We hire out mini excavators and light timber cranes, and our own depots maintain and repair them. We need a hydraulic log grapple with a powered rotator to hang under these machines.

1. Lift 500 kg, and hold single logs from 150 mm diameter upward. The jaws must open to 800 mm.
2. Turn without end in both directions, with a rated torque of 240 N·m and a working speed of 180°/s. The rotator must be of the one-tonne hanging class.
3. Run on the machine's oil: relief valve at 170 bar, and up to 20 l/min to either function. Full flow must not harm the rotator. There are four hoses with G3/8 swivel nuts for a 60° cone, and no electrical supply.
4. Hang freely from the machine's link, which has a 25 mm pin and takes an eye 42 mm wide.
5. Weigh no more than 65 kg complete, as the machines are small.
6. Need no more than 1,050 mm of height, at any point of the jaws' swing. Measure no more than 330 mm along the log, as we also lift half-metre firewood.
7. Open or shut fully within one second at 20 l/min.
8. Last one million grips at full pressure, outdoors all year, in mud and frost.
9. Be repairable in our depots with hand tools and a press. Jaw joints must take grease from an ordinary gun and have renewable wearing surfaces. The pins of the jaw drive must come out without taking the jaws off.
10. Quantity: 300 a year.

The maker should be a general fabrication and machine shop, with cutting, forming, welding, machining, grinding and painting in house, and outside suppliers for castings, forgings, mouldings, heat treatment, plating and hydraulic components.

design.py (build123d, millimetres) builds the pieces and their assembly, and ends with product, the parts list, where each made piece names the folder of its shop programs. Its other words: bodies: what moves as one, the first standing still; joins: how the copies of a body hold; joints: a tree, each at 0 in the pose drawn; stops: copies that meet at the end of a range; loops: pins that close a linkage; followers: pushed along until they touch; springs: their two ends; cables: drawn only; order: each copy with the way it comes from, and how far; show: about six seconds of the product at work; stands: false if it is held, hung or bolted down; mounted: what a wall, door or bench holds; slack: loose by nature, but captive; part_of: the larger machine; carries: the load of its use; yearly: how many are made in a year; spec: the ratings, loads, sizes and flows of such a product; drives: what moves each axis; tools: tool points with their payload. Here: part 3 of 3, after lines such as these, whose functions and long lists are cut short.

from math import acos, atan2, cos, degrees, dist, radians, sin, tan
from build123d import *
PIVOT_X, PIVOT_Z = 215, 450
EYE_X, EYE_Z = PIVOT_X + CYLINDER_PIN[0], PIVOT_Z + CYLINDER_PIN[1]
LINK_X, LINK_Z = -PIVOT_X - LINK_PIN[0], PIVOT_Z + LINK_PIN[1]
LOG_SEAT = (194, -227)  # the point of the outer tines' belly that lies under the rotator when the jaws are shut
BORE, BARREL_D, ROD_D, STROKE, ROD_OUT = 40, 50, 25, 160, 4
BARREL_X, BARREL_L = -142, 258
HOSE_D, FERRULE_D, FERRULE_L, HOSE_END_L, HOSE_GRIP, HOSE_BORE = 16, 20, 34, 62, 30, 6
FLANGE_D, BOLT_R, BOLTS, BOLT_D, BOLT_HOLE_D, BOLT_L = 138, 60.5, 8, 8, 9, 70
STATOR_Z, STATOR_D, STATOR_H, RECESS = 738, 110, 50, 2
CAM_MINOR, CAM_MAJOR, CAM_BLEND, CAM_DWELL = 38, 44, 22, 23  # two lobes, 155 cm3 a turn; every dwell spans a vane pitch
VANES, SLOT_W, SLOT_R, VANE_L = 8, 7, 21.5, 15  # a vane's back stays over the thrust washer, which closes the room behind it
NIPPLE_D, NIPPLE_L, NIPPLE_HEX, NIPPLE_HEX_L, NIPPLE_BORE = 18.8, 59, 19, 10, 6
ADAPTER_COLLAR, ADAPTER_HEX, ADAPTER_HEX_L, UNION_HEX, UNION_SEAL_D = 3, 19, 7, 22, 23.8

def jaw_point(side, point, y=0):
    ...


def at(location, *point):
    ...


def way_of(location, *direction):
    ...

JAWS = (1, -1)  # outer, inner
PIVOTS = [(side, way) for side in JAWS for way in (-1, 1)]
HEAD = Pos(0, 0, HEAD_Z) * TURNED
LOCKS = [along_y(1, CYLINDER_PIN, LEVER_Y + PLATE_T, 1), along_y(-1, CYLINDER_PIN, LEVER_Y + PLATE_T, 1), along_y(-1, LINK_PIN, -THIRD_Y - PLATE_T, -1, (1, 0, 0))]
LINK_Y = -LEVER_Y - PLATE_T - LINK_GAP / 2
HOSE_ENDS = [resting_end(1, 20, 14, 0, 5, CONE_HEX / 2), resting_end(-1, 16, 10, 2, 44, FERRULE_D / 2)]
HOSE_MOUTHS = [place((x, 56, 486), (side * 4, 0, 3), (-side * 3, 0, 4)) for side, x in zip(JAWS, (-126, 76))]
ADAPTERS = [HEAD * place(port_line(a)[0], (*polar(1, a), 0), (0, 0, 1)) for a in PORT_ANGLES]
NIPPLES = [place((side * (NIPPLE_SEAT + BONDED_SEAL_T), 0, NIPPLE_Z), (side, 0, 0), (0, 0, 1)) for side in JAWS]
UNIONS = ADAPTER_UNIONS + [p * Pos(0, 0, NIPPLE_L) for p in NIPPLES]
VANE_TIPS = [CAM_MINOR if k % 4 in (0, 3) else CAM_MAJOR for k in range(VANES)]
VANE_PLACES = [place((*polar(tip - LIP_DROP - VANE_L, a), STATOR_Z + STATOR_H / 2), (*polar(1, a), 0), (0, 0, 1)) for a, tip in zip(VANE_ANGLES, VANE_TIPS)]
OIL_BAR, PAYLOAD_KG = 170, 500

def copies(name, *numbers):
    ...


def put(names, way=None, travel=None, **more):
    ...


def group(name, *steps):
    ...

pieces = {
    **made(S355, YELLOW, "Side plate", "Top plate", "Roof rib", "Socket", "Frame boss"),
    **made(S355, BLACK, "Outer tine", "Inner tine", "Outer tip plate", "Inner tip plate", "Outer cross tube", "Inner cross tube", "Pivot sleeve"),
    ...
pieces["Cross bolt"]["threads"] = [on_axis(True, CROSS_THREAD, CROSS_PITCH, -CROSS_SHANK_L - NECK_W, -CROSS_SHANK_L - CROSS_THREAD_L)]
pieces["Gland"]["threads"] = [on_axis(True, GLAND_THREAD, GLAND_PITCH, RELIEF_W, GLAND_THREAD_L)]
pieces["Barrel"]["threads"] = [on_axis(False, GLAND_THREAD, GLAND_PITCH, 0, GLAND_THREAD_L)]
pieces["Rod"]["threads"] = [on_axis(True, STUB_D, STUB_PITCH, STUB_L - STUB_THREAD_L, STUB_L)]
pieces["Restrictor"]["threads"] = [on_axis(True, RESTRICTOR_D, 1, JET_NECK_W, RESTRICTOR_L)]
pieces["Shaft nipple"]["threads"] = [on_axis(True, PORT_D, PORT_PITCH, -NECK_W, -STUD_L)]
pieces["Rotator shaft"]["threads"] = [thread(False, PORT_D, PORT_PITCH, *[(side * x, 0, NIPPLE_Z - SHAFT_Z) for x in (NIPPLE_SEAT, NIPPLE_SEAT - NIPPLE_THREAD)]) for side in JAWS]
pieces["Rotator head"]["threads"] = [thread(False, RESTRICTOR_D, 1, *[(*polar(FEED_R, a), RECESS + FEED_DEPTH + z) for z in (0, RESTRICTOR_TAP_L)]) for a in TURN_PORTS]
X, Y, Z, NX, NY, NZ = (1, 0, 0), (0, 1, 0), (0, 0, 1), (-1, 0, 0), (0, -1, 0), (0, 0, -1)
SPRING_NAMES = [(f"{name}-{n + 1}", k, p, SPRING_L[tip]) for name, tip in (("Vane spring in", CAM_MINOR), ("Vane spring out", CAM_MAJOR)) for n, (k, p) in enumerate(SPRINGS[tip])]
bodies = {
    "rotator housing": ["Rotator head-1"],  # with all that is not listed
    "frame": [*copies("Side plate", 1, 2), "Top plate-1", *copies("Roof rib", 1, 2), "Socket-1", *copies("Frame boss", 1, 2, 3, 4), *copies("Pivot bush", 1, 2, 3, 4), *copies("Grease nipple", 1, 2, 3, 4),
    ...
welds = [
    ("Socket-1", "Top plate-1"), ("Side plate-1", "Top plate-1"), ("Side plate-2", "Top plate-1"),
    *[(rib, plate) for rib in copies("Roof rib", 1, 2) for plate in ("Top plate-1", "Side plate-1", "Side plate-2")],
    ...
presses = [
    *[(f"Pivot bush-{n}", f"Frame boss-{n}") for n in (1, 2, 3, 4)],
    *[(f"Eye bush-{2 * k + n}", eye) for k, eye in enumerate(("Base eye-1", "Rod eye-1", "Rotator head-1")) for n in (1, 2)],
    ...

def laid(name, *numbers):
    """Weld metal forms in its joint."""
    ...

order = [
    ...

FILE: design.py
    *[group(f"pivot pin {n + 1}", put(f"Pivot pin-{n + 1}"), put(f"Keeper-{n + 1}", (0, way, 0), 20), *laid("Pin seam", n + 1)) for n, (_, way) in enumerate(PIVOTS)],
    # A band round the rotor holds the vanes in until the stator pushes it off. The cam's edges stay sharp: a chamfer would let oil past the vanes.
    group("shaft",
          put("Rotator shaft-1"), put(copies("Oilway plug", 1, 2), Z, 20), put(copies("Oilway plug", 3, 4), NZ, 60),
          *[put(f"Swivel seal-{n}", Z, 50) for n in (1, 2, 3)],
          *[step for k, p in enumerate(VANE_PLACES) for step in (put([name for name, vane_no, *_ in SPRING_NAMES if vane_no == k], way_of(p, 0, 0, 1), 30), put(f"Vane-{k + 1}", way_of(p, 0, 0, 1), 25))]),
    # Rotor and vanes are ground to match their stator. The shim is chosen that leaves the shaft 0.01 to 0.02 of end float with the body bolts tight;
    # the shaft must then turn with and without pressure.
    group("lower plate",
          put("Lower plate-1"), put("Support ring-1", NZ, 25), put("Shaft seal-1", Z, 45), put("Shaft wiper-1", NZ, 15), put("Face O-ring-2", Z, 15), put("Shim-1", Z, 15)),
    group("rotator",  # built upside down, on its head
          put("Rotator head-1"), *[put(f"Eye bush-{n}", way_of(HEAD, way, 0, 0), 25) for n, way in ((5, -1), (6, 1))], put("Grease nipple-9", way_of(HEAD, 0, -1, 0), 20),
          put(copies("Restrictor", 1, 2), NZ, 25), put("Dowel-1", NZ, 15), put("Drain valve-1", NZ, 15), put("Face O-ring-1", NZ, 15), put("@shaft", NZ, 70),
          put("Stator ring-1", NZ, 190), put(["Thrust washer-1", "Thrust bearing-1"], NZ, 140), put("@lower plate", NZ, 140), put(copies("Body bolt", *range(1, BOLTS + 1)), NZ, 90),
          put("Guard screw-1", Z, 30),
          *[put(f"Head adapter-{n + 1}", way_of(p, 0, 0, 1), 25) for n, p in enumerate(ADAPTERS)],
          *[put(f"{name}-{n + 1}", (side, 0, 0), 20) for n, side in enumerate(JAWS) for name in ("Bonded seal", "Shaft nipple")]),
    # For service the cylinder pins come out through the tines' holes with the jaws shut, and the frame stays on.
    put("@outer jaw"), put("@cylinder", Z, 80), put(copies("Base spacer", 1, 2), Z, 60), put("@link", NX, 80),
    put("Base pin-1", Y, 230), put("@inner jaw", NX, 150), put(copies("Rod spacer", 1, 2), Z, 60), put("Rod pin-1", Y, 190), put("Link pin-1", path=[[0, 56, 0], [0, 0, -200]]),
    *[put(f"{name}-{n + 1}", way_of(p, way, 0, 0), travel) for n, p in enumerate(LOCKS) for name, way, travel in (("Lock bolt", 1, 60), ("Lock nut", -1, 14))],
    put("@frame", Z, 200), put(copies("Pivot shim", 1, 2, 3, 4), Z, 110),
    *[put(name, (0, way, 0), travel) for n, (_, way) in enumerate(PIVOTS) for name, travel in ((f"@pivot pin {n + 1}", 100), (f"Keeper washer-{n + 1}", 10), (f"Keeper screw-{n + 1}", 25))],
    put("@rotator", Z, 60), put("Cross bolt-1", NX, 100), put("Cross nut-1", X, 25),
    put(copies("Hose bend", 1, 2), NZ, 120), put(copies("Hose end", 1, 2), Z, 60),
    *[put(plug, way_of(p, 0, 0, -1), 15) for plug, p in zip(("Dust plug-1", "White dust plug-1"), HOSE_ENDS)],
    *[put(f"Union seal-{n + 1}", way_of(p, 0, 0, 1), 20) for n, p in enumerate(UNIONS)],
    *[put(f"Dust cap-{n + 1}", way_of(p, 0, 0, 1), 20) for n, p in enumerate(UNIONS[1:])],
]


def hose(n, carrier, jaw, route):
    """From the swept end over the cylinder to the straight end on a jaw."""
    mouth, end = HOSE_MOUTHS[n - 1], HOSE_ENDS[n - 1]
    start = [[on, at(mouth, 0, 0, z), way_of(mouth, 0, 0, 1)] for on, z in ((f"hose bend {n}", -HOSE_GRIP), (f"hose bend {n}", 0), (carrier, HOSE_D / 2))]
    finish = [[on, at(end, 0, 0, HOSE_END_L + z), way_of(end, 0, 0, -1)] for on, z in ((jaw, HOSE_D / 2), (f"hose end {n}", 0), (f"hose end {n}", -HOSE_GRIP))]
    return {"d": HOSE_D, "finish": "black rubber", "through": start + [[carrier, *p] for p in route] + finish}


product = {
    "name": "Hydraulic log grapple with rotator",
    "yearly": 300,
    "part_of": "timber crane or mini excavator",
    "stands": False,
    "mounted": ["Rotator head-1"],
    "pieces": pieces,
    "bodies": bodies,
    "joins": [*[[*pair, "weld"] for pair in welds], *[[*pair, "press"] for pair in presses]],
    "joints": [
        {"name": "rotator", "type": "hinge", "on": "rotator housing", "moves": "frame", "at": [0, 0, STATOR_Z], "axis": Z},
        {"name": "outer jaw", "type": "hinge", "on": "frame", "moves": "outer jaw", "at": [PIVOT_X, 0, PIVOT_Z], "axis": Y},
        {"name": "inner jaw", "type": "hinge", "on": "frame", "moves": "inner jaw", "at": [-PIVOT_X, 0, PIVOT_Z], "axis": NY},
        {"name": "base eye", "type": "hinge", "on": "outer jaw", "moves": "barrel", "at": [EYE_X, 0, EYE_Z], "axis": Y},
        {"name": "link eye", "type": "hinge", "on": "outer jaw", "moves": "link", "at": [EYE_X, LINK_Y, EYE_Z], "axis": Y},
        {"name": "cylinder", "type": "slide", "on": "barrel", "moves": "rod", "at": [BARREL_X, 0, EYE_Z], "axis": NX, "range": [-ROD_OUT, STROKE - ROD_OUT]},
        *[{"name": f"vane {k + 1}", "type": "slide", "on": "frame", "moves": f"vane {k + 1}", "at": at(p, 0, 0, 0), "axis": way_of(p, 0, 0, 1), "range": [CAM_MINOR - tip, CAM_MAJOR - tip]}
          for k, (p, tip) in enumerate(zip(VANE_PLACES, VANE_TIPS))],
        *[{"name": f"hose end {n + 1}", "type": "ball", "on": jaw, "moves": f"hose end {n + 1}", "at": at(p, 0, 0, HOSE_END_L), "axis": way_of(p, 0, 0, 1), "slack": True}
          for n, (jaw, p) in enumerate(zip(("outer jaw", "inner jaw"), HOSE_ENDS))],
        *[{"name": f"hose bend {n + 1}", "type": "ball", "on": carrier, "moves": f"hose bend {n + 1}", "at": at(p, 0, 0, 0), "axis": way_of(p, 0, 0, 1), "slack": True}
          for n, (carrier, p) in enumerate(zip(("barrel", "rod"), HOSE_MOUTHS))],
    ],
    "loops": [{"between": ["rod", "inner jaw"], "at": [-EYE_X, 0, EYE_Z], "axis": Y}, {"between": ["link", "inner jaw"], "at": [LINK_X, LINK_Y, LINK_Z], "axis": Y}],
    "stops": [{"joint": "cylinder", "at": -ROD_OUT, "between": ["Rod-1", "Base cap-1"]}, {"joint": "cylinder", "at": STROKE - ROD_OUT, "between": ["Piston-1", "Gland-1"]}],
    "followers": [{"joint": f"vane {k + 1}", "between": [f"Vane-{k + 1}", "Stator ring-1"], "toward": 1} for k in range(VANES)],
    "springs": [{"copy": name, "from": ["frame", at(p, 0, 0, 0)], "to": [f"vane {k + 1}", at(p, 0, 0, length)]} for name, k, p, length in SPRING_NAMES],
    # At 170 bar the vane motor gives 418 N m in theory, 350 stalled, 300 at 120 degrees a second and 261 at 180.
    # It works at 180 degrees a second on 5 l/min. Its two 1.8 mm jets pass no more than about 15, whatever the carrier delivers.
    # The 40 mm piston pushes 21.3 kN and pulls 13 kN, at 265 mm/s on 20 l/min: 1040 N m on each jaw when open, 1230 at most and 650 when shut.
    # That is 2.5 kN at the tips, and 2.5 kN from each jaw on the thinnest log.
    # Neither has a brake or an encoder: the carrier's spring-centred valves lock the oil in both.
    "drives": [
        {"joint": "rotator", "by": ["Stator ring-1", "Rotator shaft-1"], "rated": 240, "peak": 350, "speed": 180},
        {"joint": "cylinder", "by": ["Barrel-1", "Rod-1"], "rated": 20000, "peak": 21300, "speed": 265},
    ],
    # A lifted log lies in both jaws and, on the carrier's swing link, hangs on the rotator's axis: the shaft is rated for that pull, not for bending.
    "tools": [{"on": "Outer tine-1", "at": list(jaw_point(1, LOG_SEAT)), "payload_kg": PAYLOAD_KG}],
    "carries": [{"on": ["Outer tip plate-1", "Inner tip plate-1"], "newtons": 10 * PAYLOAD_KG}],
    # Supply: oil from the carrier at 80 to 170 bar, by four lines to the head adapters; there is nothing electric.
    # Turning, near 5 l/min: adapter 1 or 4 > restrictor > stator notch and channel > vanes > the other adapter.
    # Shutting, 20 l/min: adapter 3 > upper gallery > oilway > shaft nipple 1 > hose 1 > elbow 1 > base port.
    # Opening: adapter 2 > lower gallery > oilway > shaft nipple 2 > hose 2 > elbow 2 > rod port.
    # Hoses: DN8 compact two-braid, ISO 11237 R16, 290 bar, least radius 57, 410 between their ferrules. As delivered they lie loose in the frame, and all ports but adapter 1 are capped.
    # For work the straight end goes on an elbow in place of its blanking nut, and the swept end, turned upward, on the shaft nipple above it.
    # Each hose then makes one loop, of R 70 or more over the whole stroke, and turns with the frame.
    "cables": [
        hose(1, "barrel", "outer jaw", [([-20, 24, 538], [1, -0.55, 0.2]), ([100, -26, 548], [1, -0.1, -0.1]), ([175, -24, 535], [1, 0.12, -0.15])]),
        hose(2, "rod", "inner jaw", [([-12, 18, 560], [-1, -0.75, 0.4]), ([-100, -29, 558], [-1, -0.05, -0.22]), ([-186, -23, 534], [-1, 0.15, -0.3])]),
    ],
    "order": order,
    "show": [
        {"move": {"rotator": 60}, "seconds": 1},
        {"move": {"cylinder": STROKE - ROD_OUT - 1}, "seconds": 1.5},
        {"move": {"rotator": -120}, "seconds": 1.5},
        {"move": {"cylinder": 0}, "seconds": 1.2},
        {"move": {"rotator": 0}, "seconds": 1},
    ],
    "spec": {
        "grams": 50000,
        "size": [980, 288, 903],
        "mates": [["Rotator head-1", "G1/4"], ["Shaft nipple-1", "G3/8"], ["Shaft nipple-2", "G3/8"]],
        "loads": [{"in": "Barrel-1", "bar": OIL_BAR}, {"in": "Stator ring-1", "bar": OIL_BAR}, {"joint": "rotator", "newton_metres": 240},
                  {"joint": "cylinder", "newtons": 21300}],
        "work": [{"drive": "cylinder", "by": "fluid", "out": "outer jaw", "travel": 88, "newtons": 1000000, "rated": 20000}],
        "flows": [{"of": "hydraulic oil", "bar": OIL_BAR, "in": at(ADAPTERS[port], 0, 0, ADAPTER_COLLAR), "out": at(nipple, 0, 0, NIPPLE_L), "bore": 4} for port, nipple in zip((2, 1), NIPPLES)],
    },
}
